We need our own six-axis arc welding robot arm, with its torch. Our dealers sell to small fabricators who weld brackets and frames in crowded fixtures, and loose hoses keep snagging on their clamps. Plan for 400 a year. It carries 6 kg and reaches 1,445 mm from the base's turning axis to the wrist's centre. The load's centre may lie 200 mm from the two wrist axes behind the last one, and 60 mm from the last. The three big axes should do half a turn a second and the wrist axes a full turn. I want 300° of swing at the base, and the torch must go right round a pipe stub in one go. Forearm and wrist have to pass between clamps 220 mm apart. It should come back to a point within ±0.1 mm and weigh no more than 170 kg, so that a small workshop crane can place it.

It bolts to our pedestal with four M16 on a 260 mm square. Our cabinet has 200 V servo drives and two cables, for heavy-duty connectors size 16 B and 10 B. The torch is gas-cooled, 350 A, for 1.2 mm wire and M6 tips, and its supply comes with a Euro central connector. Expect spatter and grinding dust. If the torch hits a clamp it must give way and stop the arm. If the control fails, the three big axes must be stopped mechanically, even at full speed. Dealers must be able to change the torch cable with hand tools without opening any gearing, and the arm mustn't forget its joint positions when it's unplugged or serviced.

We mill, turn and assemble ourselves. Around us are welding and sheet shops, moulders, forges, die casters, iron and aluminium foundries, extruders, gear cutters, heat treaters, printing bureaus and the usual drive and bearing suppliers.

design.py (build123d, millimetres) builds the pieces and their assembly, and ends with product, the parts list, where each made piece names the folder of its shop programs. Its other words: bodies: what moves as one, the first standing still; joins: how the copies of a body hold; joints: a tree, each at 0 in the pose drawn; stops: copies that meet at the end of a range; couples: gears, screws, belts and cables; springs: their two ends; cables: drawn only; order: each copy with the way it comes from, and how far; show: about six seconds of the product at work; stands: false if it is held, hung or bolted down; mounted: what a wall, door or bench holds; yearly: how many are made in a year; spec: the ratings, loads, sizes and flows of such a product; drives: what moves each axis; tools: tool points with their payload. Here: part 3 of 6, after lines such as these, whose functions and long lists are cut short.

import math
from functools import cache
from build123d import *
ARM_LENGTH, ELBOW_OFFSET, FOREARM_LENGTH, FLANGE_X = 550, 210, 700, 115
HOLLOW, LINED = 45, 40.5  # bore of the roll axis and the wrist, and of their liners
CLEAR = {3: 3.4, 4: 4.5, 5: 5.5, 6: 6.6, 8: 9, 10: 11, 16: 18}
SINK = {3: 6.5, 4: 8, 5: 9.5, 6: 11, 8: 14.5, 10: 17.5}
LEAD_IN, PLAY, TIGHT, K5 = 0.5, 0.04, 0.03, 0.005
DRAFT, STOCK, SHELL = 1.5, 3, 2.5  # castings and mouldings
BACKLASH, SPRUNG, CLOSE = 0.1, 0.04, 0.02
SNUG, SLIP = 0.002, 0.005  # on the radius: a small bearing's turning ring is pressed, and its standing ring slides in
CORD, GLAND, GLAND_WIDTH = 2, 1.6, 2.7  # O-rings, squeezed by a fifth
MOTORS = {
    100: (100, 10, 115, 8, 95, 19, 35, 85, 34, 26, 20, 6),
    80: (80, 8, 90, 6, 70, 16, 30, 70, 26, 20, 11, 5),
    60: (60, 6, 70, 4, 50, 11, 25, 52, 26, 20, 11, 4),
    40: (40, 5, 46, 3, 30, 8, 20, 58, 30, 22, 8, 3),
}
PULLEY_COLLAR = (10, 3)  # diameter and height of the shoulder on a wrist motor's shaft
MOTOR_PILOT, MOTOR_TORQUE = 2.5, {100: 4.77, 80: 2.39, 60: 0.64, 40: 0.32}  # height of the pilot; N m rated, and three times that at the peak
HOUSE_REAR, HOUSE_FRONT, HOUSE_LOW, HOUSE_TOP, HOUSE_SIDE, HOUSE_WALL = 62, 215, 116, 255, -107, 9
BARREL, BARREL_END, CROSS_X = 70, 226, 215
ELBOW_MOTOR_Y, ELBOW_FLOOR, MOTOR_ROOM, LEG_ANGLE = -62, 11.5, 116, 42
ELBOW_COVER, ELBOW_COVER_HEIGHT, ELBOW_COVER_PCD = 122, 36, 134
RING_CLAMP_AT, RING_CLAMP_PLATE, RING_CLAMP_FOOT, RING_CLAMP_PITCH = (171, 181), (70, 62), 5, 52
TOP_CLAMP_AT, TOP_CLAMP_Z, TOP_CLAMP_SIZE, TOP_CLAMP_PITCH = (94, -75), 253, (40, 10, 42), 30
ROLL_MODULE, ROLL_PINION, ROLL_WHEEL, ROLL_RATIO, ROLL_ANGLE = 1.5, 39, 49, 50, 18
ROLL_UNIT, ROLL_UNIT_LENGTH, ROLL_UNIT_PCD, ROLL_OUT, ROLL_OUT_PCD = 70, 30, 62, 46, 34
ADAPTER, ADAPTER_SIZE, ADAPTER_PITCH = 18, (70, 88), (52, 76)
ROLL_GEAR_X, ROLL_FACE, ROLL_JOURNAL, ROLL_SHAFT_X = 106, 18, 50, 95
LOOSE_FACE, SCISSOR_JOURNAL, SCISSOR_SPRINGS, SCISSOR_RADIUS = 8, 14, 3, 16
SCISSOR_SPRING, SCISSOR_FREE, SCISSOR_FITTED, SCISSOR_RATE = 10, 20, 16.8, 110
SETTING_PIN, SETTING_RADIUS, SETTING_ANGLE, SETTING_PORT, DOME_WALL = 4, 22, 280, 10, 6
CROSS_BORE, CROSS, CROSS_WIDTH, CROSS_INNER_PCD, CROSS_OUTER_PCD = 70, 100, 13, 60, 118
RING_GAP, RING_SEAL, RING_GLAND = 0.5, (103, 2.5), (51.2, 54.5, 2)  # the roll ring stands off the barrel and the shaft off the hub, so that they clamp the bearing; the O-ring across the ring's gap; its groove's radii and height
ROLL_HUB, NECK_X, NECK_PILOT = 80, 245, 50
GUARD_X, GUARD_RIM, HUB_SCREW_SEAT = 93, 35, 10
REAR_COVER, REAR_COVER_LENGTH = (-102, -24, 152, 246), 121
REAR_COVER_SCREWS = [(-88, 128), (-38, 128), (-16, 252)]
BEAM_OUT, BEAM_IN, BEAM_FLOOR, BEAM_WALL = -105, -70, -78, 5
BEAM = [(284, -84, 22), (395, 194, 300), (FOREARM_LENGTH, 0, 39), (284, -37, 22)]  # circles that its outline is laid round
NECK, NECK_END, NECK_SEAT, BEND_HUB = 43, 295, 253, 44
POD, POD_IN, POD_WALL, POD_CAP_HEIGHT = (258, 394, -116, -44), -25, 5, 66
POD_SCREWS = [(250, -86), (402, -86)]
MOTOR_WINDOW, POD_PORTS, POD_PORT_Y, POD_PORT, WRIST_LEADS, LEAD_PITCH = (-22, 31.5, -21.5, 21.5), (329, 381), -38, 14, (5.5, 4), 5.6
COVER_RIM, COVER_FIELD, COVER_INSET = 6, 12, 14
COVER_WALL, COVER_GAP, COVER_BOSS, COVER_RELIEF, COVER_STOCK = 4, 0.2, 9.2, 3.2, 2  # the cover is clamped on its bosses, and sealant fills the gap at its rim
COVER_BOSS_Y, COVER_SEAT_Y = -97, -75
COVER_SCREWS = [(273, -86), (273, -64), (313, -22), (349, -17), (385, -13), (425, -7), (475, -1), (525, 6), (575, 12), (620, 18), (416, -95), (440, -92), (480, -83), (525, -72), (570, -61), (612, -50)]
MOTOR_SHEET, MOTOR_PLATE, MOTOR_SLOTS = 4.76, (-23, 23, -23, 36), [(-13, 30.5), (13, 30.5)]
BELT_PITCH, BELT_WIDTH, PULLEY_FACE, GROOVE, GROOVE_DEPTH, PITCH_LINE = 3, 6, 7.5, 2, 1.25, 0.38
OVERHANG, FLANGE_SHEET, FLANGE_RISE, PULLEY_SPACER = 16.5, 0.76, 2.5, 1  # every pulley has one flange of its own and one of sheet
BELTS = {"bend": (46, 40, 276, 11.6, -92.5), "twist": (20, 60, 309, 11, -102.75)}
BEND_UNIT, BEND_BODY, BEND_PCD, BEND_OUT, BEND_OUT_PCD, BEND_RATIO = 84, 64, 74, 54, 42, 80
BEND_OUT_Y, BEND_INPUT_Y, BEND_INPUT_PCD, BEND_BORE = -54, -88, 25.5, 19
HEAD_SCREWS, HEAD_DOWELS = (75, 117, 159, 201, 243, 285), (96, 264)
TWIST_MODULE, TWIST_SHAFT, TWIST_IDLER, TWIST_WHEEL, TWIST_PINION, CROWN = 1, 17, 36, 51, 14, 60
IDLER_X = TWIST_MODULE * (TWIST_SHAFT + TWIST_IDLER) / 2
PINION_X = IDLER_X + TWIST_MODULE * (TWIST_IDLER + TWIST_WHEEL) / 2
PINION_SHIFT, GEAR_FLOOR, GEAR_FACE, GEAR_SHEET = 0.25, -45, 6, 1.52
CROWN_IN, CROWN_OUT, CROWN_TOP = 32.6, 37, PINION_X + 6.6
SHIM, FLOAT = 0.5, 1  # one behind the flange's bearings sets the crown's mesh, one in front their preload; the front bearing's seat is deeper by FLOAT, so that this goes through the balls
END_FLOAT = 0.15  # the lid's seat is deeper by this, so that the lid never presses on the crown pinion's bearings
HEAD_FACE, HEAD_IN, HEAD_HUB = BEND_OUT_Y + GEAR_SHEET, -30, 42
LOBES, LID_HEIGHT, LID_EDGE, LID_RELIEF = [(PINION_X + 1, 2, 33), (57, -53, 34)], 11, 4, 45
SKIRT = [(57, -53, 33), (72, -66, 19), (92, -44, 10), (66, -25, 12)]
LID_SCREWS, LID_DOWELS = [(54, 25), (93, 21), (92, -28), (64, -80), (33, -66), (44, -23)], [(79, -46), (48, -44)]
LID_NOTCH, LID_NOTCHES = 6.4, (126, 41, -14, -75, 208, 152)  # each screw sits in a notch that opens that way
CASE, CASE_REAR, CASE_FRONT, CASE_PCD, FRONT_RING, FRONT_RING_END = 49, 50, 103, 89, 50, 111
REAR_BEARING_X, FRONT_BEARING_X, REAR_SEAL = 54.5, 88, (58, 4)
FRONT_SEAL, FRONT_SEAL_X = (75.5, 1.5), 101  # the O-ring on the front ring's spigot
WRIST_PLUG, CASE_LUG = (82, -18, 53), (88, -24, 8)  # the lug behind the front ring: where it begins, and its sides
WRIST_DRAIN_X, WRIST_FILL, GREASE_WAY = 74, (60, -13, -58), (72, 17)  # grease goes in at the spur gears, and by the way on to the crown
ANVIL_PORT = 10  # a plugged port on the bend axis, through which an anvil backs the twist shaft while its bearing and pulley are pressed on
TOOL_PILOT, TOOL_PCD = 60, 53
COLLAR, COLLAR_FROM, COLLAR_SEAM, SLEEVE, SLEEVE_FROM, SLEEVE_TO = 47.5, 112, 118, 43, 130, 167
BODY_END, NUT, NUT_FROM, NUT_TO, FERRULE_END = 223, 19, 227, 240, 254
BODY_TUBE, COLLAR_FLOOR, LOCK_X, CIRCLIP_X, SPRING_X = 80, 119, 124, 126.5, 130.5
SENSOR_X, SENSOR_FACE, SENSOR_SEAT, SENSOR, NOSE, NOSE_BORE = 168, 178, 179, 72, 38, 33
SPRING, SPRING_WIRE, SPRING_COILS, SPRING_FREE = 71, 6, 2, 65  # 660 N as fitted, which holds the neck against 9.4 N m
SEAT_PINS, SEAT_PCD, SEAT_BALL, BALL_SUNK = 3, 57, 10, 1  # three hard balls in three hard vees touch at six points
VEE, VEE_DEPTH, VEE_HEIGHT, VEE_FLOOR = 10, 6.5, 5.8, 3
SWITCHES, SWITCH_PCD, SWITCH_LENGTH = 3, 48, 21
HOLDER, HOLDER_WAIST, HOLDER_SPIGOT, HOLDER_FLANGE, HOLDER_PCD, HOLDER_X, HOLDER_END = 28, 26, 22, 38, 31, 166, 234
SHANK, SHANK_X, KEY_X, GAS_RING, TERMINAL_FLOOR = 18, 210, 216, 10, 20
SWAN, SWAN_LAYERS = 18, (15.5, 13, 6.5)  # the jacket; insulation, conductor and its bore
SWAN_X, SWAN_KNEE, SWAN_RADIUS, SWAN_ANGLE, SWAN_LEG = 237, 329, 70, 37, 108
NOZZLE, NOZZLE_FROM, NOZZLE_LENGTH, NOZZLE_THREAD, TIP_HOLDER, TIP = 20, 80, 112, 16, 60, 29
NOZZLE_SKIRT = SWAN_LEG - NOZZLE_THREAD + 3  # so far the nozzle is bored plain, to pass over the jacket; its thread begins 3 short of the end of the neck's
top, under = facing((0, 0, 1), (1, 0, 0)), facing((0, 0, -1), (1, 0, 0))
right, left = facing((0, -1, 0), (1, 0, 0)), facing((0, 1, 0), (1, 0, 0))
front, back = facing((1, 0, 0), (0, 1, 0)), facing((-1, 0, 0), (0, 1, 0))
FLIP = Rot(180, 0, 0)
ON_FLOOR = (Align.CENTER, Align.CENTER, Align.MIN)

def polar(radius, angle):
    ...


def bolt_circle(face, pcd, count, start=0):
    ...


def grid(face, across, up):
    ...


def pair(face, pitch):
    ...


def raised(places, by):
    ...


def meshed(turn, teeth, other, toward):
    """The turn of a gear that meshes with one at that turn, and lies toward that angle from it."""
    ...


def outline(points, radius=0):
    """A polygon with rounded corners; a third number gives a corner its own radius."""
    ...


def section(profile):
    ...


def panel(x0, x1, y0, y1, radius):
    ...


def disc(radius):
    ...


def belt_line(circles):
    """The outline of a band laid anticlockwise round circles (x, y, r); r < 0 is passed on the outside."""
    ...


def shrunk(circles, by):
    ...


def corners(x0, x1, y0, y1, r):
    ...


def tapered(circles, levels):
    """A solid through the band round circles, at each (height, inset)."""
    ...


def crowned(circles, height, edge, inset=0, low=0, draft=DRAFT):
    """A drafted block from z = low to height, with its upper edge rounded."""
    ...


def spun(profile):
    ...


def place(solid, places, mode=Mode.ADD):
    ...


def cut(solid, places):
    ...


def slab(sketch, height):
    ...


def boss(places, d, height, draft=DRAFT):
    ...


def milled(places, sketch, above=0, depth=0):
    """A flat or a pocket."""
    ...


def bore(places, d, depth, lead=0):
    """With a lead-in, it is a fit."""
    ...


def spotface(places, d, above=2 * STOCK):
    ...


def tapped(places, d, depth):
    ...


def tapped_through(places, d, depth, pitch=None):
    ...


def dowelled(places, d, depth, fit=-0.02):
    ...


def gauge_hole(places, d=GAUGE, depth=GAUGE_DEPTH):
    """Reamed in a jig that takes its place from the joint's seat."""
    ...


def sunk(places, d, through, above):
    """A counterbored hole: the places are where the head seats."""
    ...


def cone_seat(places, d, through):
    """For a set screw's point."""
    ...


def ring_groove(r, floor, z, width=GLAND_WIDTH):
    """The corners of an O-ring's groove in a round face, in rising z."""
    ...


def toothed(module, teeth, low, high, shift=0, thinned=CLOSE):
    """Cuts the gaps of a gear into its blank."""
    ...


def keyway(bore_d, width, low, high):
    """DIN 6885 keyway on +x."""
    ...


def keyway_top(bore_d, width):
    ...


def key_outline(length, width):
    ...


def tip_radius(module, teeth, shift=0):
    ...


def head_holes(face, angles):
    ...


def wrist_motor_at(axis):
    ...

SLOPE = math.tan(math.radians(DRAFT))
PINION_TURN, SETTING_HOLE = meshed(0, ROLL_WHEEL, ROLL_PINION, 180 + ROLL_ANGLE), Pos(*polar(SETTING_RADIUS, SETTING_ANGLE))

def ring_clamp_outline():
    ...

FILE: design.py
def make_ring_clamp():
    with BuildPart() as clamp:
        with BuildSketch():
            RectangleRounded(*RING_CLAMP_PLATE, 6)
        extrude(amount=RING_CLAMP_FOOT)
        extrude(ring_clamp_outline(), amount=18)
        bore([top(0, 0, 18)], 42, 9)
        bore([top(0, 0, 18)], 30, 18)
        tapped(pair(under(0, 0, 0), RING_CLAMP_PITCH), 4, 9)
    return clamp.part


def make_top_clamp():
    length, width, height = TOP_CLAMP_SIZE
    with BuildPart() as clamp:
        Box(length, width, height, align=ON_FLOOR)
        bore([right(0, -width / 2, height - 13)], 15, width)
        bore(pair(top(0, 0, height), TOP_CLAMP_PITCH), CLEAR[4], height)
    return clamp.part


def make_elbow_motor_cover():
    r, height = ELBOW_COVER / 2, ELBOW_COVER_HEIGHT + 4
    with BuildPart() as cover:
        revolve(Plane.XZ * outline([(0, height), (r - height * SLOPE, height, 9), (r, SHELL, 1), (ELBOW_COVER_PCD / 2 + 5, SHELL), (ELBOW_COVER_PCD / 2 + 5.1, 0), (r - SHELL, 0),
                                    (r - SHELL - height * SLOPE, height - SHELL, 9 - SHELL), (0, height - SHELL)]), Axis.Z)
        bore(bolt_circle(top(0, 0, SHELL), ELBOW_COVER_PCD, 4, 135 - LEG_ANGLE), CLEAR[4], SHELL)
    return cover.part


def rear_cover_body(inset):
    """x is the link's y, and y its -z."""
    y0, y1, low, high = REAR_COVER
    rows = [(0, low - 14), (24, low - 13.5), (54, low + 1), (REAR_COVER_LENGTH - inset, low + 2.2)]
    with BuildPart() as body:
        loft([Pos(0, 0, z) * belt_line(shrunk(corners(y0, y1, -high, -bottom, 10), inset + z * SLOPE * 0.7)) for z, bottom in rows], ruled=True)
        fillet(body.faces().sort_by(Axis.Z)[-1].edges(), 8 - inset)
    return body.part


def make_rear_cover():
    y0, y1, low, high = REAR_COVER
    with BuildPart() as cover:
        add(rear_cover_body(0))
        extrude(belt_line([(y0 + 4, -high + 3, 6), (REAR_COVER_SCREWS[2][0], -REAR_COVER_SCREWS[2][1], 6), (y1 + 8, -high + 22, -6), (y1 - 5, -REAR_COVER_SCREWS[0][1], 6), (y0 + 4, -REAR_COVER_SCREWS[0][1], 6)]), amount=SHELL, dir=(0, 0, 1))
        fillet(cover.faces().filter_by(Plane.XY).filter_by_position(Axis.Z, SHELL, SHELL)[0].inner_wires()[0].edges(), SHELL / 2)  # the wall's root on the flange
        add(rear_cover_body(SHELL), mode=Mode.SUBTRACT)
        bore([top(y, -z, SHELL) for y, z in REAR_COVER_SCREWS], CLEAR[4], SHELL)
    return cover.part


ADAPTER_OUTLINE = [(x * ADAPTER_SIZE[0] / 2, y * ADAPTER_SIZE[1] / 2, 9) for x, y in ((-1, -1), (1, -1), (1, 1))] + [(15, 44, 0.9), (15, 38, 5), (-15, 38, 5), (-15, 44, 0.9), (-ADAPTER_SIZE[0] / 2, ADAPTER_SIZE[1] / 2, 9)]


def make_roll_adapter():
    """z = 0 is the face that the reducer and the housing meet."""
    with BuildPart() as adapter:
        extrude(outline(ADAPTER_OUTLINE), amount=ADAPTER, dir=(0, 0, -1))
        place(spun([(0, 0), (21, 0), (21, 1.5), (0, 1.5)]), [Location()])
        bore([under(0, 0, -ADAPTER)], MOTORS[60][4] + PLAY, MOTOR_PILOT + GLAND, lead=LEAD_IN)
        bore([under(0, 0, -ADAPTER)], 30, ADAPTER + 2)
        tapped(bolt_circle(under(0, 0, -ADAPTER), MOTORS[60][2], 4, 45), 4, 9)
        tapped(bolt_circle(Location(), ROLL_UNIT_PCD, 6), 3, 9)
        bore(grid(under(0, 0, -ADAPTER), *ADAPTER_PITCH), CLEAR[5], ADAPTER)
    return adapter.part


def make_roll_guard():
    """Lines the roll axis from end to end against chafing, and turns with the forearm; both mouths are rounded."""
    bore_r, r = LINED / 2, HOLLOW / 2 - 0.3
    with BuildPart() as guard:
        revolve(Plane.XZ * outline([(bore_r, GUARD_X, 1.4), (r, GUARD_X), (r, NECK_END), (GUARD_RIM, NECK_END), (GUARD_RIM, NECK_END + 3, 1), (bore_r, NECK_END + 3, 2.5)]), Axis.Z)
        bore(bolt_circle(top(0, 0, NECK_END + 3), CROSS_INNER_PCD, 2, 90), CLEAR[3], 3)
    return guard.part


PINION_HUB = ROLL_GEAR_X - HOUSE_REAR - ROLL_UNIT_LENGTH
PINION_SPLIT, PINION_END = PINION_HUB + ROLL_FACE - LOOSE_FACE, PINION_HUB + ROLL_FACE + 0.1
SHAFT_LENGTH, CROSS_PILOT, HUB_LENGTH = CROSS_X - ROLL_GEAR_X, CROSS_BORE / 2 - PLAY / 2, NECK_X - CROSS_X - CROSS_WIDTH
SHAFT_NOSE, RING_LIP = SHAFT_LENGTH + CROSS_WIDTH - 3 - RING_GAP, CROSS_X + CROSS_WIDTH - BARREL_END - RING_GAP  # both stop short, so that the screws clamp the bearing's rings
ROLL_TIP, SCISSOR_TURN = tip_radius(ROLL_MODULE, ROLL_PINION), math.degrees(2 * SPRUNG / ROLL_PINION)  # each half is turned by that much, onto its flank
ROLL_PINION_BLANK = [(0, -3), (7 - PLAY / 2, -3, LEAD_IN), (7 - PLAY / 2, 0), (ROLL_OUT / 2, 0, 0.5), (ROLL_OUT / 2, PINION_HUB), (ROLL_TIP, PINION_HUB), (ROLL_TIP, PINION_SPLIT, 0.5),
                     (SCISSOR_JOURNAL / 2 - 0.01, PINION_SPLIT), (SCISSOR_JOURNAL / 2 - 0.01, PINION_END, 0.3), (0, PINION_END)]
LOOSE_BLANK = [(SCISSOR_JOURNAL / 2 + 0.005, 0, 0.5), (ROLL_TIP, 0), (ROLL_TIP, LOOSE_FACE, 0.5), (SCISSOR_JOURNAL / 2 + 0.005, LOOSE_FACE, 0.3)]

ROLL_SHAFT = [(HOLLOW / 2, ROLL_SHAFT_X - ROLL_GEAR_X, 0.5), (ROLL_JOURNAL / 2, ROLL_SHAFT_X - ROLL_GEAR_X, 1), (ROLL_JOURNAL / 2, 0), (tip_radius(ROLL_MODULE, ROLL_WHEEL), 0), (tip_radius(ROLL_MODULE, ROLL_WHEEL), ROLL_FACE),
              (27, ROLL_FACE), (27, SHAFT_LENGTH - 10), (38, SHAFT_LENGTH - 10), (38, SHAFT_LENGTH, 0.5), (CROSS_PILOT, SHAFT_LENGTH), (CROSS_PILOT, SHAFT_NOSE, LEAD_IN), (HOLLOW / 2, SHAFT_NOSE, 0.5)]
ROLL_DOWEL = Pos(0, CROSS_INNER_PCD / 2)
ROLL_HUB_SECTION = [(HOLLOW / 2, -3, 0.5), (CROSS_PILOT, -3, LEAD_IN), (CROSS_PILOT, 0), (ROLL_HUB / 2, 0, 1), (ROLL_HUB / 2, HUB_LENGTH, 1), ((NECK_PILOT - PLAY) / 2, HUB_LENGTH),
                    ((NECK_PILOT - PLAY) / 2, HUB_LENGTH + 3, LEAD_IN), (HOLLOW / 2, HUB_LENGTH + 3, 0.5)]
ROLL_RING = [(46, 0, 0.5), (CROSS / 2 + PLAY, 0), (CROSS / 2 + PLAY, -RING_LIP, 0.3), (BARREL, -RING_LIP, 0.5), (BARREL, 15, 2), (47.5, 15, LEAD_IN), (47.5, 7), (46, 7)]


def spring_pocket(longer):
    """Half of a spring's room, along x, with its corners relieved; at the end where the other half bears on the spring it is longer."""
    ends, half, relief = [end * (SCISSOR_FITTED / 2 + 0.3 * (end == longer)) for end in (-1, 1)], SCISSOR_SPRING / 2 + 0.2, 1.7
    with BuildSketch() as sketch:
        add(panel(*ends, -half, half, 0))
        for x in (ends[0] + relief, ends[1] - relief):
            add(Pos(x, 0) * Rot(0, 0, 90) * key_outline(2 * half + 2 * relief, 2 * relief))
    return sketch.sketch


def scissor_places(face):
    return [at * Rot(0, 0, 90) for at in (face * Rot(0, 0, 360 * k / SCISSOR_SPRINGS) * Pos(SCISSOR_RADIUS, 0) for k in range(SCISSOR_SPRINGS))]


def make_roll_pinion():
    """The fixed half. Its setting hole and the loose half's are in line when their teeth are."""
    with BuildPart() as pinion:
        revolve(section(ROLL_PINION_BLANK), Axis.Z)
        toothed(ROLL_MODULE, ROLL_PINION, PINION_HUB, PINION_SPLIT, thinned=SPRUNG)
        milled(scissor_places(top(0, 0, PINION_SPLIT)), spring_pocket(1), 0, SCISSOR_SPRING / 2 + 0.2)
        sunk(bolt_circle(top(0, 0, 13), ROLL_OUT_PCD, 6), 4, 13, PINION_SPLIT - 13)
        dowelled([SETTING_HOLE * top(0, 0, PINION_SPLIT)], SETTING_PIN, 6, fit=0.01)
        tapped([top(0, 0, PINION_END)], 5, 10)
    return pinion.part


def make_loose_pinion():
    with BuildPart() as pinion:
        revolve(section(LOOSE_BLANK), Axis.Z)
        toothed(ROLL_MODULE, ROLL_PINION, 0, LOOSE_FACE, thinned=SPRUNG)
        milled(scissor_places(Rot(0, 0, -2 * SCISSOR_TURN) * under(0, 0, 0)), spring_pocket(1), 0, SCISSOR_SPRING / 2 + 0.2)
        dowelled([SETTING_HOLE * under(0, 0, 0)], SETTING_PIN, LOOSE_FACE + 0.5, fit=0.01)
    return pinion.part


def make_roll_shaft():
    with BuildPart() as shaft:
        revolve(section(ROLL_SHAFT), Axis.Z)
        toothed(ROLL_MODULE, ROLL_WHEEL, 0, ROLL_FACE, thinned=SPRUNG)
        tapped(bolt_circle(top(0, 0, SHAFT_NOSE), CROSS_INNER_PCD, 8, 22.5), 5, 10)
        tapped(bolt_circle(top(0, 0, SHAFT_NOSE), CROSS_INNER_PCD, 2), 4, 10)
        dowelled([ROLL_DOWEL * top(0, 0, SHAFT_NOSE)], 5, 6)
    return shaft.part


def make_roll_hub():
    with BuildPart() as hub:
        revolve(section(ROLL_HUB_SECTION), Axis.Z)
        bore(bolt_circle(top(0, 0, HUB_LENGTH), CROSS_INNER_PCD, 8, 22.5), CLEAR[5], HUB_LENGTH + 3)
        sunk(bolt_circle(top(0, 0, HUB_SCREW_SEAT), CROSS_INNER_PCD, 2), 4, HUB_SCREW_SEAT + 3, HUB_LENGTH - HUB_SCREW_SEAT)
        dowelled([ROLL_DOWEL * top(0, 0, HUB_LENGTH)], 5, HUB_LENGTH + 3.5, fit=0.02)
    return hub.part


def make_roll_ring():
    with BuildPart() as ring:
        revolve(section(ROLL_RING), Axis.Z)
        cut(slab(disc(RING_GLAND[1]) - disc(RING_GLAND[0]), RING_GLAND[2]), [Pos(0, 0, -RING_LIP - RING_GAP)])
        sunk(bolt_circle(top(0, 0, 10.5), CROSS_OUTER_PCD, 16), 4, 10.5 + RING_LIP, 5)
    return ring.part


# ---- Forearm
BEND_AXIS = left(FOREARM_LENGTH, BEAM_IN, 0)
LINER_SCREWS = bolt_circle(front(NECK_END, 0, 0), CROSS_INNER_PCD, 2, 90)


def motor_place(axis):
    x, z = wrist_motor_at(axis)
    return right(x, BELTS[axis][4] + OVERHANG, z)


@cache
def forearm_beam():
    """As cast: the outside of the beam, with its bend hub and pod."""
    floor, height = right(0, BEAM_FLOOR, 0), BEAM_FLOOR - BEAM_OUT + STOCK
    with BuildPart() as beam:
        place(tapered(BEAM, [(BEAM_FLOOR - BEAM_IN, 2.5), (BEAM_FLOOR - BEAM_IN + 3, -0.55), (0, -0.7), (height, 0.1)]), [floor])
        place(spun([(0, -11), (BEND_HUB - 0.3, -11), (BEND_HUB, 0), (BEND_HUB - 0.6, 20), (BEND_HUB - 5.5, 24), (0, 24)]), [floor * Pos(FOREARM_LENGTH, 0)])
        place(tapered(corners(*POD, 10), [(BEAM_FLOOR - POD_IN - STOCK, 0), (0, -1.4), (4, 3)]), [floor])
        place(tapered([(x, z, 8) for x, z in POD_SCREWS], [(BEAM_FLOOR - POD_IN - STOCK, 0), (0, -1.4)]), [floor])
        place(slab(outline([(NECK_END - 10, BEAM_IN - 3), (412, BEAM_IN - 3), (NECK_END - 10, -45)]), 28), [top(0, 0, -45.5)])  # gusset
    return beam.part


@cache
def forearm_neck():
    with BuildPart() as neck:
        place(spun([(0, NECK_X - STOCK), (NECK + 5, NECK_X - STOCK), (NECK + 5, NECK_X + 2), (NECK, NECK_X + 16), (NECK, NECK_END, 3), (0, NECK_END)]), [front(0, 0, 0)])
        place(slab(belt_line([(0, 0, NECK - 1), (BEAM_IN, -25, 6), (BEAM_IN, -43, 6)]), 26), [front(NECK_END - 29.5, 0, 0)])
    return neck.part


@cache
def forearm_casting():
    floor = right(0, BEAM_FLOOR, 0)
    with BuildPart() as pocket:
        place(tapered(BEAM, [(2, BEAM_WALL + 0.7), (35, BEAM_WALL - 0.2)]), [floor])
        cut(spun([(0, 0), (BEND_HUB + 2, 0), (BEND_HUB, 7), (0, 7)]), [floor * Pos(FOREARM_LENGTH, 0)])
        for x, z in COVER_SCREWS:  # each boss runs into the nearest rim
            rim = belt_line(BEAM).wire().closest_points((x, z, 0))[0]
            cut(tapered([(x, z, 7), (rim.X, rim.Y, 8)], [(0, 0), (BEAM_FLOOR - COVER_BOSS_Y + 2, 0.6)]), [floor])
        for low, high in ((-28, MOTOR_WINDOW[2] + 1), (MOTOR_WINDOW[3] - 1, MOTOR_PLATE[3])):  # pads that raise the twist motor to its belt
            cut(tapered(corners(MOTOR_PLATE[0] - 3, MOTOR_PLATE[1] + 1, low, high, 3), [(BELTS["twist"][4] + OVERHANG - BEAM_FLOOR, -0.3), (2, 0)]), [motor_place("twist")])
    with BuildPart() as casting:
        add(forearm_beam())
        add(forearm_neck())
        add(pocket.part, mode=Mode.SUBTRACT)
        cut(tapered(corners(*POD, 10), [(BEAM_FLOOR - POD_IN - STOCK - 1, POD_WALL - 0.5), (BEAM_FLOOR - BEAM_IN, POD_WALL + 0.7)]), [floor])
        cut(slab(disc(HOLLOW / 2 - STOCK), 60), [back(NECK_END, 0, 0)])
    return casting.part


def motor_seat():
    """The floor that a motor plate slides on."""
    x0, x1, y0, y1 = MOTOR_PLATE
    return panel(x0 - 4, x1 + 4, y0 - 0.5, y1 + 1, 5)


def motor_window():
    with BuildSketch() as sketch:
        for axis in BELTS:
            add(Pos(*wrist_motor_at(axis)) * panel(*MOTOR_WINDOW, 5))
    return sketch.sketch


def make_forearm():
    with BuildPart() as forearm:
        add(forearm_casting())
        milled([right(500, BEAM_OUT, 0)], disc(400), 10)
        milled([motor_place(axis) for axis in BELTS], motor_seat(), 14)
        milled([right(0, BEAM_FLOOR, 0)], motor_window(), 14, BEAM_IN - BEAM_FLOOR + 1)
        tapped([motor_place(axis) * Pos(*slot) for axis in BELTS for slot in MOTOR_SLOTS], 4, 9)
        spotface([right(x, COVER_BOSS_Y, z) for x, z in COVER_SCREWS], SINK[5], 10)
        bore([right(x, COVER_BOSS_Y, z) for x, z in COVER_SCREWS], CLEAR[4], COVER_SEAT_Y - COVER_BOSS_Y)
        spotface([left(x, COVER_SEAT_Y, z) for x, z in COVER_SCREWS], SINK[4], 30)
        spotface([BEND_AXIS], 2 * BEND_HUB + 4)
        bore([BEND_AXIS], BEND_BODY + PLAY, 17, lead=LEAD_IN)
        tapped(bolt_circle(BEND_AXIS, BEND_PCD, 12, 15), 3, 8)
        milled([left(0, POD_IN, 0)], outline([(NECK_X - 30, 52), (NECK_X + 2, 49.5), (NECK_X + 18, NECK + 0.6), (440, NECK + 0.6), (440, 145), (NECK_X - 30, 145)]), 40)
        tapped([left(x, POD_IN, z) for x, z in POD_SCREWS], 4, 10)
        milled([left(0, BEAM_FLOOR - 5, POD[2])], panel(NECK_X - 30, 440, 0.5, 30, 0), 70)  # where the gate was
        bore([top(x, POD_PORT_Y, POD[3] + 2) for x in POD_PORTS], POD_PORT, POD_WALL + 8)
        spotface([back(NECK_X, 0, 0)], 2 * NECK + 14)
        bore([back(NECK_X, 0, 0)], NECK_PILOT, 3.5, lead=LEAD_IN)
        bore([back(NECK_X, 0, 0)], HOLLOW, 55)
        sunk(bolt_circle(front(NECK_SEAT, 0, 0), CROSS_INNER_PCD, 8, 22.5), 5, NECK_SEAT - NECK_X, 45)
        dowelled([back(NECK_X, 0, CROSS_INNER_PCD / 2)], 5, 7, fit=0.02)
        tapped(LINER_SCREWS, 3, 8)
        gauge_hole([left(NECK_X + 23, NECK, 0), top(FOREARM_LENGTH, BEAM_FLOOR - 3, BEND_HUB)])
    return forearm.part


COVER_FOOT = BEAM_OUT - COVER_BOSS_Y
COVER_BOSSES = [under(x, z, COVER_FOOT) for x, z in COVER_SCREWS]


@cache
def belt_cover_casting():
    field = shrunk(BEAM, COVER_INSET)
    with BuildPart() as cover:
        add(crowned(BEAM, COVER_RIM, 3, low=-COVER_STOCK))
        add(tapered(field, [(COVER_RIM - 1, -1), (COVER_FIELD - 1, 1.8), (COVER_FIELD, 3.2)]))
        add(tapered(field, [(-COVER_STOCK, 3), (COVER_FIELD - COVER_WALL - 2, 4), (COVER_FIELD - COVER_WALL, 6)]), mode=Mode.SUBTRACT)
        boss(raised(COVER_BOSSES, COVER_FOOT - 1), COVER_BOSS + 3.5, COVER_STOCK + 1 - COVER_FOOT)
    return cover.part


def belt_room():
    """For the twist belt and its flanges; y is the link's -z."""
    x, z = wrist_motor_at("twist")
    with BuildSketch() as sketch:
        add(belt_line([(x, -z, 13.5), (FOREARM_LENGTH, 0, 30.5)]))
        with Locations((FOREARM_LENGTH, 0)):
            Circle(32.5)
    return sketch.sketch


def make_belt_cover():
    """Screwed down along both rims, it closes the forearm's channel into a box, which carries the roll torque."""
    with BuildPart() as cover:
        add(belt_cover_casting())
        split(bisect_by=Plane.XY.offset(COVER_GAP))
        boss(raised(COVER_BOSSES, COVER_FOOT - 1), COVER_BOSS, 1 - COVER_FOOT, 0)
        milled([under(0, 0, COVER_RELIEF)], belt_room(), COVER_RELIEF - COVER_GAP)
        tapped(COVER_BOSSES, 4, 9)
    return cover.part


def make_pod_cap():
    """y is the link's -z."""
    x0, x1, low, high = POD
    circles, middle = corners(x0 + 1, x1 - 1, 1.5 - high, -low, 11), -POD_SCREWS[0][1]
    with BuildPart() as cap:
        add(crowned(circles, POD_CAP_HEIGHT, 9))
        extrude(belt_line([(POD_SCREWS[0][0], middle, 6), (x0 + 14, middle - 16, 6), (x1 - 14, middle - 16, 6), (POD_SCREWS[1][0], middle, 6), (x1 - 14, middle + 16, 6), (x0 + 14, middle + 16, 6)]), amount=SHELL, dir=(0, 0, 1))
        add(crowned(circles, POD_CAP_HEIGHT - SHELL, 9 - SHELL, SHELL), mode=Mode.SUBTRACT)
        bore([top(x, -z, SHELL) for x, z in POD_SCREWS], CLEAR[4], SHELL)
    return cap.part


def make_motor_plate():
    with BuildPart() as plate:
        with BuildSketch():
            add(panel(*MOTOR_PLATE, 5))
            Circle(MOTORS[40][4] / 2 + 0.3, mode=Mode.SUBTRACT)
            with Locations(*MOTOR_SLOTS):  # to tension the belt
                SlotCenterToCenter(5, CLEAR[4] + 0.3, mode=Mode.SUBTRACT)
        extrude(amount=MOTOR_SHEET)
        tapped_through(bolt_circle(top(0, 0, MOTOR_SHEET), MOTORS[40][2], 4, 45), 3, MOTOR_SHEET)
    return plate.part


def pulley_radius(teeth):
    return teeth * BELT_PITCH / math.tau - PITCH_LINE


def grooved(teeth, low, high):
    with BuildSketch() as grooves:
        with PolarLocations(pulley_radius(teeth) - GROOVE_DEPTH + GROOVE / 2 + 1, teeth):
            SlotCenterToCenter(2, GROOVE)
    cut(slab(grooves.sketch, high - low), [Pos(0, 0, low)])


HALF_FACE = PULLEY_FACE / 2


def motor_pulley_section(axis):
    """z = 0 is the belt's middle."""
    r, hub = pulley_radius(BELTS[axis][0]), PULLEY_COLLAR[1] - OVERHANG
    return [(4 + PLAY / 4, hub, 0.3), (8, hub, 0.3), (8, -HALF_FACE - 1), (r + FLANGE_RISE, -HALF_FACE - 1), (r + FLANGE_RISE, -HALF_FACE), (r, -HALF_FACE), (r, HALF_FACE), (4 + PLAY / 4, HALF_FACE, 0.3)]


def make_motor_pulley(axis):
    """Keyed; the end screw clamps it and its outer flange against the shaft's shoulder."""
    with BuildPart() as pulley:
        revolve(section(motor_pulley_section(axis)), Axis.Z)
        grooved(BELTS[axis][0], -HALF_FACE, HALF_FACE)
        keyway(MOTORS[40][5], MOTORS[40][11], -OVERHANG, HALF_FACE)
    return pulley.part


def make_bend_motor_pulley():
    return make_motor_pulley("bend")


def make_twist_motor_pulley():
    return make_motor_pulley("twist")


def flanged(teeth, seat):
    r = pulley_radius(teeth)
    return [(r, seat), (r, HALF_FACE), (r + FLANGE_RISE, HALF_FACE), (r + FLANGE_RISE, HALF_FACE + 1)]


def sheet_flange(teeth, hole):
    with BuildPart() as flange:
        with BuildSketch():
            Circle(pulley_radius(teeth) + FLANGE_RISE)
            Circle(hole / 2, mode=Mode.SUBTRACT)
        extrude(amount=FLANGE_SHEET)
    return flange.part


def make_bend_motor_flange():
    return sheet_flange(BELTS["bend"][0], 3.2)


def make_twist_motor_flange():
    return sheet_flange(BELTS["twist"][0], 3.2)


def make_bend_pulley_flange():
    """Clamped between the pulley and the wave generator."""
    with BuildPart() as flange:
        add(sheet_flange(BELTS["bend"][1], BEND_BORE + 0.3))
        bore(bolt_circle(top(0, 0, FLANGE_SHEET), BEND_INPUT_PCD, 6), CLEAR[3], FLANGE_SHEET)
    return flange.part


def make_twist_pulley_flange():
    """Clamped between the pulley and its spacer; the notch clears the key."""
    with BuildPart() as flange:
        add(sheet_flange(BELTS["twist"][1], 8.3))
        cut(slab(panel(0, keyway_top(8, 2) + 0.2, -1.2, 1.2, 0), FLANGE_SHEET), [Location()])
    return flange.part


BEND_SEAT, TWIST_NOSE = BELTS["bend"][4] - BEND_INPUT_Y, BELTS["twist"][4] - BELTS["bend"][4] + HALF_FACE + 1
BEND_BACK, TWIST_BACK, TWIST_RECESS = BEND_SEAT + FLANGE_SHEET, TWIST_NOSE + PULLEY_SPACER + FLANGE_SHEET, HALF_FACE - 1
BEND_PULLEY = [(6.5, BEND_SEAT - 2), (BEND_BORE / 2 - PLAY / 2, BEND_SEAT - 2, 0.3), (BEND_BORE / 2 - PLAY / 2, BEND_BACK), *flanged(BELTS["bend"][1], BEND_BACK), (8 - K5, HALF_FACE + 1, 0.3), (8 - K5, HALF_FACE - 4), (6.5, HALF_FACE - 4)]
PULLEY_BORE, WHEEL_BORE = 4 + SNUG - 0.01, 5 + SNUG - 0.01  # both are pressed on over their keys
TWIST_PULLEY = [(PULLEY_BORE, TWIST_BACK, 0.2), *flanged(BELTS["twist"][1], TWIST_BACK), (6.5, HALF_FACE + 1, 0.3), (6.5, TWIST_RECESS), (PULLEY_BORE, TWIST_RECESS)]


def make_bend_pulley():
    with BuildPart() as pulley:
        revolve(section(BEND_PULLEY), Axis.Z)
        grooved(BELTS["bend"][1], -HALF_FACE, HALF_FACE)
        sunk(bolt_circle(top(0, 0, 1), BEND_INPUT_PCD, 6), 3, 1 - BEND_BACK, 4)
    return pulley.part


def make_twist_pulley():
    with BuildPart() as pulley:
        revolve(section(TWIST_PULLEY), Axis.Z)
        grooved(BELTS["twist"][1], -HALF_FACE, HALF_FACE)
        keyway(8, 2, TWIST_NOSE, HALF_FACE)
    return pulley.part


# ---- Wrist head
HEAD_OUTLINE = [(0, 0, HEAD_HUB), LOBES[1], LOBES[0]]
HEAD_PARTING = HEAD_IN - 3
GEAR_ROOMS = [(0, TWIST_SHAFT), (IDLER_X, TWIST_IDLER), (PINION_X, TWIST_WHEEL)]
IDLER_TURN = meshed(0, TWIST_WHEEL, TWIST_IDLER, 180)
SHAFT_TURN = meshed(IDLER_TURN, TWIST_IDLER, TWIST_SHAFT, 180)


@cache
def head_outside():
    height = HEAD_PARTING - HEAD_FACE + STOCK
    with BuildPart() as head:
        place(tapered(HEAD_OUTLINE, [(-3, 2), (0, -0.5), (height, 0.1)]), [right(0, HEAD_PARTING, 0)])
        place(tapered(SKIRT, [(-20, 6), (-15, 1.5), (1, 0)]), [right(0, HEAD_PARTING, 0)])
        place(spun([(0, CASE_REAR), (CASE, CASE_REAR, 2), (CASE, CASE_FRONT + STOCK), (0, CASE_FRONT + STOCK)]), [front(0, 0, 0)])
        place(slab(belt_line([(0, 0, CASE - 0.6), (HEAD_PARTING, CASE - 12, 9), (HEAD_PARTING, 12 - CASE, 9)]), 30), [front(CASE_REAR + 2.5, 0, 0)])
        boss([top(*WRIST_PLUG[:2], CASE - 12)], 20, WRIST_PLUG[2] - CASE + 12, 6)
        place(crowned(corners(CASE_LUG[0], CASE_FRONT + STOCK - 0.5, *CASE_LUG[1:], 3), WRIST_PLUG[2] - CASE + 11.5, 1.5), [top(0, 0, CASE - 12)])
    return head.part


def head_room():
    return spun([(0, CASE_REAR - 1), (25, CASE_REAR - 1), (25, 57.5), (29.5, 57.5), (29.5, 64.5), (34.5, 64.5), (35.5, CASE_FRONT + STOCK + 1), (0, CASE_FRONT + STOCK + 1)]).moved(front(0, 0, 0))


def gear_room():
    with BuildSketch() as sketch:
        for x, teeth in GEAR_ROOMS:
            with Locations((x, 0)):
                Circle(tip_radius(TWIST_MODULE, teeth) + 1)
        add(belt_line([(LOBES[1][0] + 3, LOBES[1][1] - 5, 12), (PINION_X - 4, -20, 7)]))  # grease room
    return sketch.sketch


def make_wrist_head():
    face, mouth = right(0, HEAD_FACE, 0), front(CASE_FRONT, 0, 0)
    with BuildPart() as head:
        add(head_outside())
        add(head_room(), mode=Mode.SUBTRACT)
        milled([face], disc(200), 10)
        milled([face], gear_room(), 0, GEAR_FLOOR - HEAD_FACE)
        bore([right(0, GEAR_FLOOR, 0)], 16 + 2 * SLIP, 5, lead=0.3)
        bore([right(0, GEAR_FLOOR, 0)], 13, 6.5)
        bore([right(IDLER_X, GEAR_FLOOR, 0)], 10, HEAD_IN - GEAR_FLOOR, lead=0.3)
        bore([right(PINION_X, GEAR_FLOOR, 0)], 22 + 2 * SLIP, 6, lead=0.3)
        bore([right(PINION_X, GEAR_FLOOR, 0)], 19, 14)
        bore([right(GREASE_WAY[0], GEAR_FLOOR, GREASE_WAY[1])], 5, 16)
        tapped([face * Pos(*at) for at in LID_SCREWS], 3, 10)
        dowelled([face * Pos(*at) for at in LID_DOWELS] + head_holes(face, HEAD_DOWELS), 3, 6)
        sunk(head_holes(left(0, HEAD_IN - 4.5, 0), HEAD_SCREWS), 4, 19, 5)
        milled([mouth], disc(170), 10)
        bore([mouth], 78 + 2 * SLIP, CASE_FRONT - FRONT_BEARING_X + FLOAT, lead=LEAD_IN)
        bore([mouth], 75, CASE_FRONT - REAR_BEARING_X - 7)
        bore([front(REAR_BEARING_X + 7, 0, 0)], 65 + 2 * SLIP, 7 + SHIM, lead=LEAD_IN)
        bore([front(REAR_BEARING_X - SHIM, 0, 0)], REAR_SEAL[0], REAR_SEAL[1] + 1, lead=0.3)
        tapped(bolt_circle(mouth, CASE_PCD, 6, 30), 3, 9)
        tapped_through([top(*WRIST_PLUG)], 8, 24, 1)
        tapped_through([left(WRIST_DRAIN_X, CASE, 0)], 8, 15, 1)
        tapped_through([left(*WRIST_FILL)], 8, WRIST_FILL[1] - GEAR_FLOOR, 1)
        tapped_through([left(0, HEAD_IN, 0)], ANVIL_PORT, HEAD_IN - GEAR_FLOOR - 6, 1)
        gauge_hole([top(0, GEAR_FLOOR + 3, HEAD_HUB + 0.3), left(FRONT_BEARING_X + 4, CASE, 0)])
    return head.part


def make_gear_plate():
    with BuildPart() as plate:
        with BuildSketch():
            add(belt_line(HEAD_OUTLINE))
            Circle(7, mode=Mode.SUBTRACT)
            with Locations((PINION_X, 0)):
                Circle(10, mode=Mode.SUBTRACT)  # passes over the crown pinion's outer bearing
        extrude(amount=GEAR_SHEET)
        face = top(0, 0, GEAR_SHEET)
        bore(head_holes(face, HEAD_SCREWS), CLEAR[4], GEAR_SHEET)
        bore([face * Pos(*at) for at in LID_SCREWS + LID_DOWELS] + head_holes(face, HEAD_DOWELS), CLEAR[3], GEAR_SHEET)
    return plate.part


LID_SEATS = [top(*at, LID_HEIGHT - 4.5) * Rot(0, 0, angle) for at, angle in zip(LID_SCREWS, LID_NOTCHES)]


def lid_outline():
    with BuildSketch() as sketch:
        add(belt_line(LOBES))
        Circle(LID_RELIEF, mode=Mode.SUBTRACT)
        fillet(sketch.vertices().filter_by(lambda v: abs(math.hypot(v.X, v.Y) - LID_RELIEF) < 0.01 and abs(v.Y) > 1), 8)
    return sketch.sketch


def make_gear_lid():
    with BuildPart() as lid:
        extrude(lid_outline(), amount=LID_HEIGHT, dir=(0, 0, 1))
        fillet(lid.faces().sort_by(Axis.Z)[-1].edges(), LID_EDGE)
        bore([under(PINION_X, 0, 0)], 19 + 2 * SLIP, 6 + END_FLOAT, lead=0.3)
        bore([under(PINION_X, 0, 0)], 15, 7.5)
        dowelled([under(*at, 0) for at in LID_DOWELS], 3, 5, fit=0.02)
        milled([at * Pos(6, 0) for at in LID_SEATS], key_outline(12 + LID_NOTCH, LID_NOTCH), 5)
        bore(LID_SEATS, CLEAR[3], LID_HEIGHT - 4.5)
    return lid.part


# z of the twist gears runs outward from the bearings' floor, 5 inside the gear floor
SHAFT_STEP, SHAFT_END = GEAR_FLOOR + 5 - BELTS["bend"][4] + HALF_FACE - 4, GEAR_FLOOR + 5 - BELTS["twist"][4] + TWIST_RECESS - 0.2
SHAFT_KEY, PINION_KEY, GEAR_SPAN, SHAFT_SEAL = SHAFT_END - 4, 10, (6, 6 + GEAR_FACE), 16
KEY_LENGTH = {2: 6, 3: 8}
TWIST_SHAFT_BLANK = [(0, 0), (4 + SNUG, 0, 0.3), (4 + SNUG, 5), (5.2, 5), (5.2, 6), (tip_radius(TWIST_MODULE, TWIST_SHAFT), 6), (tip_radius(TWIST_MODULE, TWIST_SHAFT), 6 + GEAR_FACE), (5, 6 + GEAR_FACE), (5, SHAFT_STEP, 0.3),
                     (4 + SNUG, SHAFT_STEP), (4 + SNUG, SHAFT_END, 0.3), (0, SHAFT_END)]
IDLER_BLANK = [(9.5 - SNUG, 6, 0.3), (tip_radius(TWIST_MODULE, TWIST_IDLER), 6), (tip_radius(TWIST_MODULE, TWIST_IDLER), 6 + GEAR_FACE), (8.5, 6 + GEAR_FACE), (8.5, 11), (9.5 - SNUG, 11)]
IDLER_POST = [(0, -7), (5 + TIGHT / 2, -7, 0.5), (5 + TIGHT / 2, 5), (6.25, 5), (6.25, 6), (5, 6), (5, 11, 0.3), (0, 11)]
TWIST_WHEEL_BLANK = [(WHEEL_BORE, 5, 0.3), (7.6, 5), (7.6, 6), (tip_radius(TWIST_MODULE, TWIST_WHEEL), 6), (tip_radius(TWIST_MODULE, TWIST_WHEEL), 6 + GEAR_FACE), (7.6, 6 + GEAR_FACE), (7.6, 15), (WHEEL_BORE, 15, 0.3)]
PINION_FROM, PINION_TO = CROWN_IN - 40.3, CROWN_OUT - 39.7
CROWN_PINION_BLANK = [(0, PINION_FROM), (tip_radius(TWIST_MODULE, TWIST_PINION, PINION_SHIFT), PINION_FROM), (tip_radius(TWIST_MODULE, TWIST_PINION, PINION_SHIFT), PINION_TO), (5.8, PINION_TO), (5.8, -1), (5 + SNUG, -1),
                      (5 + SNUG, 20, 0.3), (0, 20)]
FLANGE_SHAFT = [(HOLLOW / 2, CASE_REAR - 1, 0.5), (25 + K5, CASE_REAR - 1, 0.8), (25 + K5, REAR_BEARING_X + 7), (26.5, REAR_BEARING_X + 7), (26.5, CROWN_TOP + 4), (CROWN_IN, CROWN_TOP + 4), (CROWN_IN, CROWN_TOP), (CROWN_OUT, CROWN_TOP),
                (CROWN_OUT, FRONT_BEARING_X - 2), (32.5, FRONT_BEARING_X - 2), (32.5, FRONT_BEARING_X), (TOOL_PILOT / 2 + K5, FRONT_BEARING_X), (TOOL_PILOT / 2 + K5, FLANGE_X, 0.5), (HOLLOW / 2, FLANGE_X, 0.5)]
FRONT_RING_SECTION = [(35.5, FRONT_BEARING_X + 10 + SHIM, 0.3), (39 - PLAY / 2, FRONT_BEARING_X + 10 + SHIM, LEAD_IN), *ring_groove(39 - PLAY / 2, 39 - 0.8 * FRONT_SEAL[1], FRONT_SEAL_X, 2),
                      (39 - PLAY / 2, CASE_FRONT), (FRONT_RING, CASE_FRONT, 0.5), (FRONT_RING, FRONT_RING_END, 1), (36, FRONT_RING_END, LEAD_IN), (36, FRONT_RING_END - 7), (33.5, FRONT_RING_END - 7), (33.5, CASE_FRONT - 2), (35.5, CASE_FRONT - 2)]
TOOL_DOWEL = Pos(*polar(TOOL_PCD / 2, 30))


def keyseat(shaft, width, z):
    milled([key_place(shaft, width, z)], key_outline(KEY_LENGTH[width], width), width)


def key_place(shaft, width, z):
    return front(keyway_top(shaft, width) - 0.2 - width, 0, z) * Rot(0, 0, 90)


def make_twist_shaft():
    with BuildPart() as shaft:
        revolve(section(TWIST_SHAFT_BLANK), Axis.Z)
        toothed(TWIST_MODULE, TWIST_SHAFT, *GEAR_SPAN)
        keyseat(8, 2, SHAFT_KEY)
        tapped([top(0, 0, SHAFT_END)], 3, 9)
    return shaft.part


def make_twist_idler():
    with BuildPart() as idler:
        revolve(section(IDLER_BLANK), Axis.Z)
        toothed(TWIST_MODULE, TWIST_IDLER, *GEAR_SPAN)
    return idler.part


def make_idler_post():
    with BuildPart() as post:
        revolve(section(IDLER_POST), Axis.Z)
    return post.part


def make_twist_wheel():
    with BuildPart() as wheel:
        revolve(section(TWIST_WHEEL_BLANK), Axis.Z)
        toothed(TWIST_MODULE, TWIST_WHEEL, *GEAR_SPAN)
        keyway(10, 3, 5, 15)
    return wheel.part


def make_crown_pinion():
    with BuildPart() as pinion:
        revolve(section(CROWN_PINION_BLANK), Axis.Z)
        toothed(TWIST_MODULE, TWIST_PINION, PINION_FROM, PINION_TO, PINION_SHIFT)
        keyseat(10, 3, PINION_KEY)
    return pinion.part


def crown_gap(radius):
    """Half width and depth of a gap of the face gear. At each radius it is the rack that meshes with the pinion there, so its flanks lean more and more outward."""
    pitch, cut_at = radius * TWIST_PINION / CROWN, math.radians(20)
    angle = math.acos(TWIST_MODULE * TWIST_PINION / 2 * math.cos(cut_at) / pitch)
    half_tooth = (math.pi / 2 + 2 * PINION_SHIFT * math.tan(cut_at)) / TWIST_PINION + math.tan(cut_at) - cut_at - math.tan(angle) + angle
    depth = PINION_X + pitch * (1 + half_tooth / math.tan(angle)) - CROWN_TOP
    return depth * math.tan(angle), depth


def make_tool_flange():
    """The hollow output of axis 6, with its face gear."""
    stations = [(radius, *crown_gap(radius)) for radius in (CROWN_IN - 0.2, CROWN_IN + 1.3, CROWN_OUT - 1.4, CROWN_OUT + 0.2)]
    with BuildPart() as gap:
        loft([front(radius, 0, CROWN_TOP) * outline([(-1.1 * half, -0.1 * depth), (1.1 * half, -0.1 * depth), (0, depth)]) for radius, half, depth in stations])
    with BuildPart() as flange:
        revolve(section(FLANGE_SHAFT), Axis.Z)
        cut(gap.part, [Rot(0, 0, 360 * k / CROWN) for k in range(CROWN)])
        tapped(bolt_circle(top(0, 0, FLANGE_X), TOOL_PCD, 6), 4, 10)
        dowelled([TOOL_DOWEL * top(0, 0, FLANGE_X)], 4, 6)
    return flange.part


def make_front_ring():
    with BuildPart() as ring:
        revolve(section(FRONT_RING_SECTION), Axis.Z)
        sunk(bolt_circle(top(0, 0, FRONT_RING_END - 3.5), CASE_PCD, 6, 30), 3, 5, 4)
    return ring.part


# ---- Torch. z runs along the twist axis from the wrist's centre; for the tip pieces, along the neck from its knee.
TUBE_R, FINE, BUSH_RIM, BUSH_END = BODY_TUBE / 2, 1.5, 32, COLLAR_FLOOR + 2
BUSH_SCREWS = bolt_circle(top(0, 0, BUSH_END), TOOL_PCD, 2, 90)
TORCH_COLLAR = [(HOLLOW / 2, FLANGE_X), (TOOL_PILOT / 2 + PLAY / 2, FLANGE_X), (TOOL_PILOT / 2 + PLAY / 2, COLLAR_FROM, LEAD_IN), (COLLAR, COLLAR_FROM, 1), *ring_groove(COLLAR, COLLAR - 0.6, COLLAR_SEAM, 2), (COLLAR, SLEEVE_FROM, 1.5),
                (TUBE_R, SLEEVE_FROM, LEAD_IN), (TUBE_R, COLLAR_FLOOR), (HOLLOW / 2, COLLAR_FLOOR, 0.5)]
TORCH_SLEEVE = [(TUBE_R + PLAY / 2, SLEEVE_FROM, 0.4), (SLEEVE, SLEEVE_FROM, 0.4), (SLEEVE, SLEEVE_TO, 0.4), (TUBE_R + PLAY / 2, SLEEVE_TO, 0.4)]

TORCH_BODY = [(SENSOR / 2, COLLAR_FLOOR + 0.5, 0.5), (TUBE_R - PLAY / 2, COLLAR_FLOOR + 0.5, LEAD_IN), (TUBE_R - PLAY / 2, SLEEVE_TO), (44, SLEEVE_TO, 1), (44, 184, 2), (41, 184), (41, 193, 2.5), (37.5, 193),
              (37.5, 216), (35.5, 219), (26, BODY_END - 1.5), (NOSE / 2, BODY_END - 1.5, 0.3), (NOSE / 2, BODY_END - 8), (22, BODY_END - 8), (22, SENSOR_SEAT, 0.5), (SENSOR / 2, SENSOR_SEAT),
              *ring_groove(SENSOR / 2, SENSOR / 2 + 1.5, CIRCLIP_X + 2.5 - 2.65 / 2, 2.65)[::-1]]
NOSE_BUSH = [(NOSE_BORE / 2, BODY_END - 7.5), (NOSE / 2 + 0.04, BODY_END - 7.5, 0.5), (NOSE / 2 + 0.04, BODY_END - 1.5), (22, BODY_END - 1.5), (22, BODY_END, 0.5), (NOSE_BORE / 2, BODY_END)]
SENSOR_PLATE = [(HOLDER_SPIGOT / 2, SENSOR_X, 0.3), (SENSOR / 2 - 0.15, SENSOR_X, 1), (SENSOR / 2 - 0.15, SENSOR_FACE - 5), (SENSOR / 2 - 1, SENSOR_FACE), (HOLDER_SPIGOT / 2, SENSOR_FACE, 0.3)]
NECK_HOLDER = [(8, HOLDER_X), (HOLDER_SPIGOT / 2 - PLAY / 2, HOLDER_X, 0.3), (HOLDER_SPIGOT / 2 - PLAY / 2, SENSOR_FACE), (HOLDER_FLANGE / 2, SENSOR_FACE, 0.5), (HOLDER_FLANGE / 2, SENSOR_FACE + 8, 0.5), (HOLDER_WAIST / 2, SENSOR_FACE + 8),
               (HOLDER_WAIST / 2, NUT_FROM + 1), (HOLDER / 2, NUT_FROM + 1), (HOLDER / 2, HOLDER_END, 1), (SHANK / 2, HOLDER_END, LEAD_IN), (SHANK / 2, SHANK_X - 0.2), (GAS_RING / 2 + CORD, SHANK_X - 0.2), (GAS_RING / 2 + CORD, SHANK_X - GLAND),
               (4, SHANK_X - GLAND), (4, HOLDER_X + TERMINAL_FLOOR), (7.25, HOLDER_X + TERMINAL_FLOOR), (7.25, HOLDER_X + 16), (8, HOLDER_X + 16)]
# The neck and its consumables are bought. Only the conductor, the nut inside its cover, the tip holder and the tip are live
NECK_PLUG = [(SWAN_LAYERS[2] / 2, SHANK_X), (SHANK / 2 - PLAY / 2, SHANK_X, 0.8), (SHANK / 2 - PLAY / 2, HOLDER_END), (13, HOLDER_END, 0.3), (13, SWAN_X, 0.3), (SWAN_LAYERS[2] / 2, SWAN_X)]
NECK_NUT = [(HOLDER / 2, NUT_FROM + 1), (16.5, NUT_FROM + 1), (16.5, NUT_TO - 1, 0.5), (10, NUT_TO - 1), (10, SWAN_X), (HOLDER / 2, SWAN_X)]
NUT_COVER = [(HOLDER / 2 + 0.1, NUT_FROM), (NUT, NUT_FROM, 0.3), (NUT, NUT_TO, 1.2), (10, NUT_TO), (10, NUT_TO - 1), (16, NUT_TO - 1), (16.5, NUT_TO - 1.5), (16.5, NUT_FROM + 1), (HOLDER / 2 + 0.1, NUT_FROM + 1)]
FERRULE = [(SWAN_LAYERS[0] / 2, NUT_TO + 0.1), (12.5, NUT_TO + 0.1), (12.5, 246, 1), (11, 246), (11, FERRULE_END, 1), (SWAN / 2, FERRULE_END), (SWAN / 2, 246), (SWAN_LAYERS[0] / 2, 246)]
TIP_SEAT, NOZZLE_END, GAS_HOLES = SWAN_LEG + TIP_HOLDER, NOZZLE_FROM + NOZZLE_LENGTH, SWAN_LEG + 44
TIP_HOLDER_SECTION = [(2.5, SWAN_LEG - 11), (5, SWAN_LEG - 11, 0.8), (5, SWAN_LEG - 3), (3.9, SWAN_LEG - 3), (3.9, SWAN_LEG), (6.3, SWAN_LEG), (6.3, SWAN_LEG + 36, 0.5), (5, SWAN_LEG + 36), (5, TIP_SEAT, 0.5),
                      (3, TIP_SEAT), (3, TIP_SEAT - 11), (2.5, TIP_SEAT - 11)]
INSULATOR = [(6.4, SWAN_LEG), (SWAN / 2 - 0.6, SWAN_LEG), (SWAN / 2 - 0.6, SWAN_LEG + 3), (7.9, SWAN_LEG + 3), (7.9, SWAN_LEG + 26, 0.5), (6.4, SWAN_LEG + 26)]
CONTACT_TIP = [(1.75, TIP_SEAT - 8), (3, TIP_SEAT - 8, 0.5), (3, TIP_SEAT - 2), (2.3, TIP_SEAT - 2), (2.3, TIP_SEAT), (4, TIP_SEAT), (4, TIP_SEAT + TIP - 8), (2.8, TIP_SEAT + TIP), (0.65, TIP_SEAT + TIP), (0.65, TIP_SEAT + TIP - 9.6), (1.75, TIP_SEAT + TIP - 10)]
GAS_NOZZLE = [(SWAN / 2 + 0.1, NOZZLE_FROM, 0.2), (NOZZLE / 2, NOZZLE_FROM, 0.3), (NOZZLE / 2, NOZZLE_END, 0.8), (8, NOZZLE_END, 0.3), (8, SWAN_LEG + 3), (SWAN / 2, SWAN_LEG + 3), (SWAN / 2, NOZZLE_SKIRT),
              (SWAN / 2 + 0.1, NOZZLE_SKIRT)]
SEAT_PLACES, SWITCH_PLACES = bolt_circle(under(0, 0, SENSOR_SEAT), SEAT_PCD, SEAT_PINS, 90), bolt_circle(top(0, 0, SENSOR_SEAT), SWITCH_PCD, SWITCHES, 90)
VEE_PLACES = [Rot(0, 0, -90 - 360 * k / SEAT_PINS) * Pos(SEAT_PCD / 2, 0, SENSOR_FACE) for k in range(SEAT_PINS)]
HOLDER_SCREWS, HOLDER_DOWEL = bolt_circle(top(0, 0, SENSOR_FACE), HOLDER_PCD, 3, 30), Pos(0, HOLDER_PCD / 2, SENSOR_FACE)
TIPS = Pos(SWAN_KNEE, 0, 0) * Rot(0, SWAN_ANGLE, 0) * front(0, 0, 0)
SWAN_TANGENT = SWAN_RADIUS * math.tan(math.radians(SWAN_ANGLE / 2))


def round_collar(radius, *angles):
    return [Rot(0, 0, angle) * front(radius, 0, LOCK_X) for angle in angles]


LOCKS, LOCK_DOWEL = (30, 150, 270), 90  # cone point screws draw the body into the collar, and a dowel clocks it
LOCK_DRAW = 0.3  # their seats lie so far ahead of them, so that the points bear on the rear flanks alone


def make_torch_collar():
    with BuildPart() as collar:
        revolve(section(TORCH_COLLAR), Axis.Z)
        bore(bolt_circle(top(0, 0, COLLAR_FLOOR), TOOL_PCD, 6), CLEAR[4], COLLAR_FLOOR - FLANGE_X)
        dowelled([TOOL_DOWEL * top(0, 0, COLLAR_FLOOR)], 4, COLLAR_FLOOR - FLANGE_X + 0.5, fit=0.02)
        tapped_through(raised(BUSH_SCREWS, COLLAR_FLOOR - BUSH_END), 3, COLLAR_FLOOR - FLANGE_X)
        tapped_through(round_collar(COLLAR, *LOCKS), 6, COLLAR - TUBE_R + 0.5)
        dowelled(round_collar(COLLAR, LOCK_DOWEL), 4, COLLAR - TUBE_R + 0.5)
        gauge_hole(round_collar(COLLAR, 0), depth=4)
    return collar.part


WRIST_BUSH = [(LINED / 2, CASE_REAR - 3, 0.8), (HOLLOW / 2 - 0.25, CASE_REAR - 3, 0.3), (HOLLOW / 2 - 0.25, COLLAR_FLOOR), (BUSH_RIM, COLLAR_FLOOR), (BUSH_RIM, BUSH_END), (LINED / 2, BUSH_END, 0.8)]


def make_wrist_bush():
    """Lines the flange's bore against chafing; its rim is screwed into the collar."""
    with BuildPart() as bush:
        revolve(section(WRIST_BUSH), Axis.Z)
        bore(bolt_circle(top(0, 0, BUSH_END), TOOL_PCD, 6), SINK[4], BUSH_END - COLLAR_FLOOR)
        bore(BUSH_SCREWS, CLEAR[3], BUSH_END - COLLAR_FLOOR)
    return bush.part


def make_torch_sleeve():
    with BuildPart() as sleeve:
        revolve(section(TORCH_SLEEVE), Axis.Z)
    return sleeve.part


def make_torch_body():
    """With its spring shut in behind a circlip, it goes on and comes off as a cartridge."""
    with BuildPart() as body:
        revolve(section(TORCH_BODY), Axis.Z)
        dowelled(SEAT_PLACES, 4, 7)
        milled([at * Pos(0, -4) * Rot(0, 0, 90) for at in round_collar(SENSOR / 2 - 0.5, LOCK_DOWEL)], key_outline(12.4, 4.02), 5)
        cone_seat(on(Pos(0, 0, LOCK_DRAW), round_collar(TUBE_R, *LOCKS)), 6 + 2 * LOCK_DRAW, TUBE_R - SENSOR / 2 + 0.1)
    return body.part


def make_nose_bush():
    """Takes the blow of a crash, and keeps the live holder off the body."""
    with BuildPart() as bush:
        revolve(section(NOSE_BUSH), Axis.Z)
    return bush.part


def make_seat_pin():
    """A hardened rest pin; its ball head stands on a shoulder."""
    with BuildPart() as pin:
        with Locations((0, 0, -BALL_SUNK)):
            Sphere(SEAT_BALL / 2)
        split(bisect_by=Plane.XY)
        revolve(section([(0, -6), (2, -6, 0.3), (2, 0), (0, 0)]), Axis.Z)
    return pin.part


def make_vee_seat():
    """A hardened insert; its groove of 90 degrees runs along x."""
    apex = SENSOR_SEAT + BALL_SUNK - SEAT_BALL / math.sqrt(2) - SENSOR_FACE + VEE_DEPTH
    with BuildPart() as seat:
        revolve(section([(0, 0), (VEE / 2, 0, 0.3), (VEE / 2, VEE_HEIGHT), (0, VEE_HEIGHT)]), Axis.Z)
        groove = outline([(side * (z - apex), z) for side, z in ((-1, VEE_FLOOR), (1, VEE_FLOOR), (1, VEE_HEIGHT), (-1, VEE_HEIGHT))])
        extrude(Plane.YZ * groove, amount=VEE, both=True, mode=Mode.SUBTRACT)
    return seat.part


def make_sensor_plate():
    """Insulates the neck. Its vee seats sit on the seat pins' balls, and lift off one or two of them in a crash."""
    with BuildPart() as plate:
        revolve(section(SENSOR_PLATE), Axis.Z)
        bore(VEE_PLACES, VEE + PLAY, VEE_DEPTH, lead=0.3)
        tapped_through(raised(SWITCH_PLACES, SENSOR_FACE - SENSOR_SEAT), 5, SENSOR_FACE - SENSOR_X)
        bore(HOLDER_SCREWS, CLEAR[3], SENSOR_FACE - SENSOR_X)
        dowelled([HOLDER_DOWEL], 3, 6, fit=0.01)
    return plate.part


def make_crash_spring():
    with BuildPart() as spring:
        with BuildSketch():
            Circle(SPRING / 2)
            Circle(SPRING / 2 - SPRING_WIRE, mode=Mode.SUBTRACT)
        extrude(amount=SENSOR_X - SPRING_X)
    return spring.part


def make_neck_holder():
    with BuildPart() as holder:
        revolve(section(NECK_HOLDER), Axis.Z)
        dowelled([front(HOLDER_WAIST / 2, 0, KEY_X)], 3, 6)
        tapped_through([at * FLIP for at in HOLDER_SCREWS], 3, 8)
        dowelled([HOLDER_DOWEL * FLIP], 3, 5)
    return holder.part
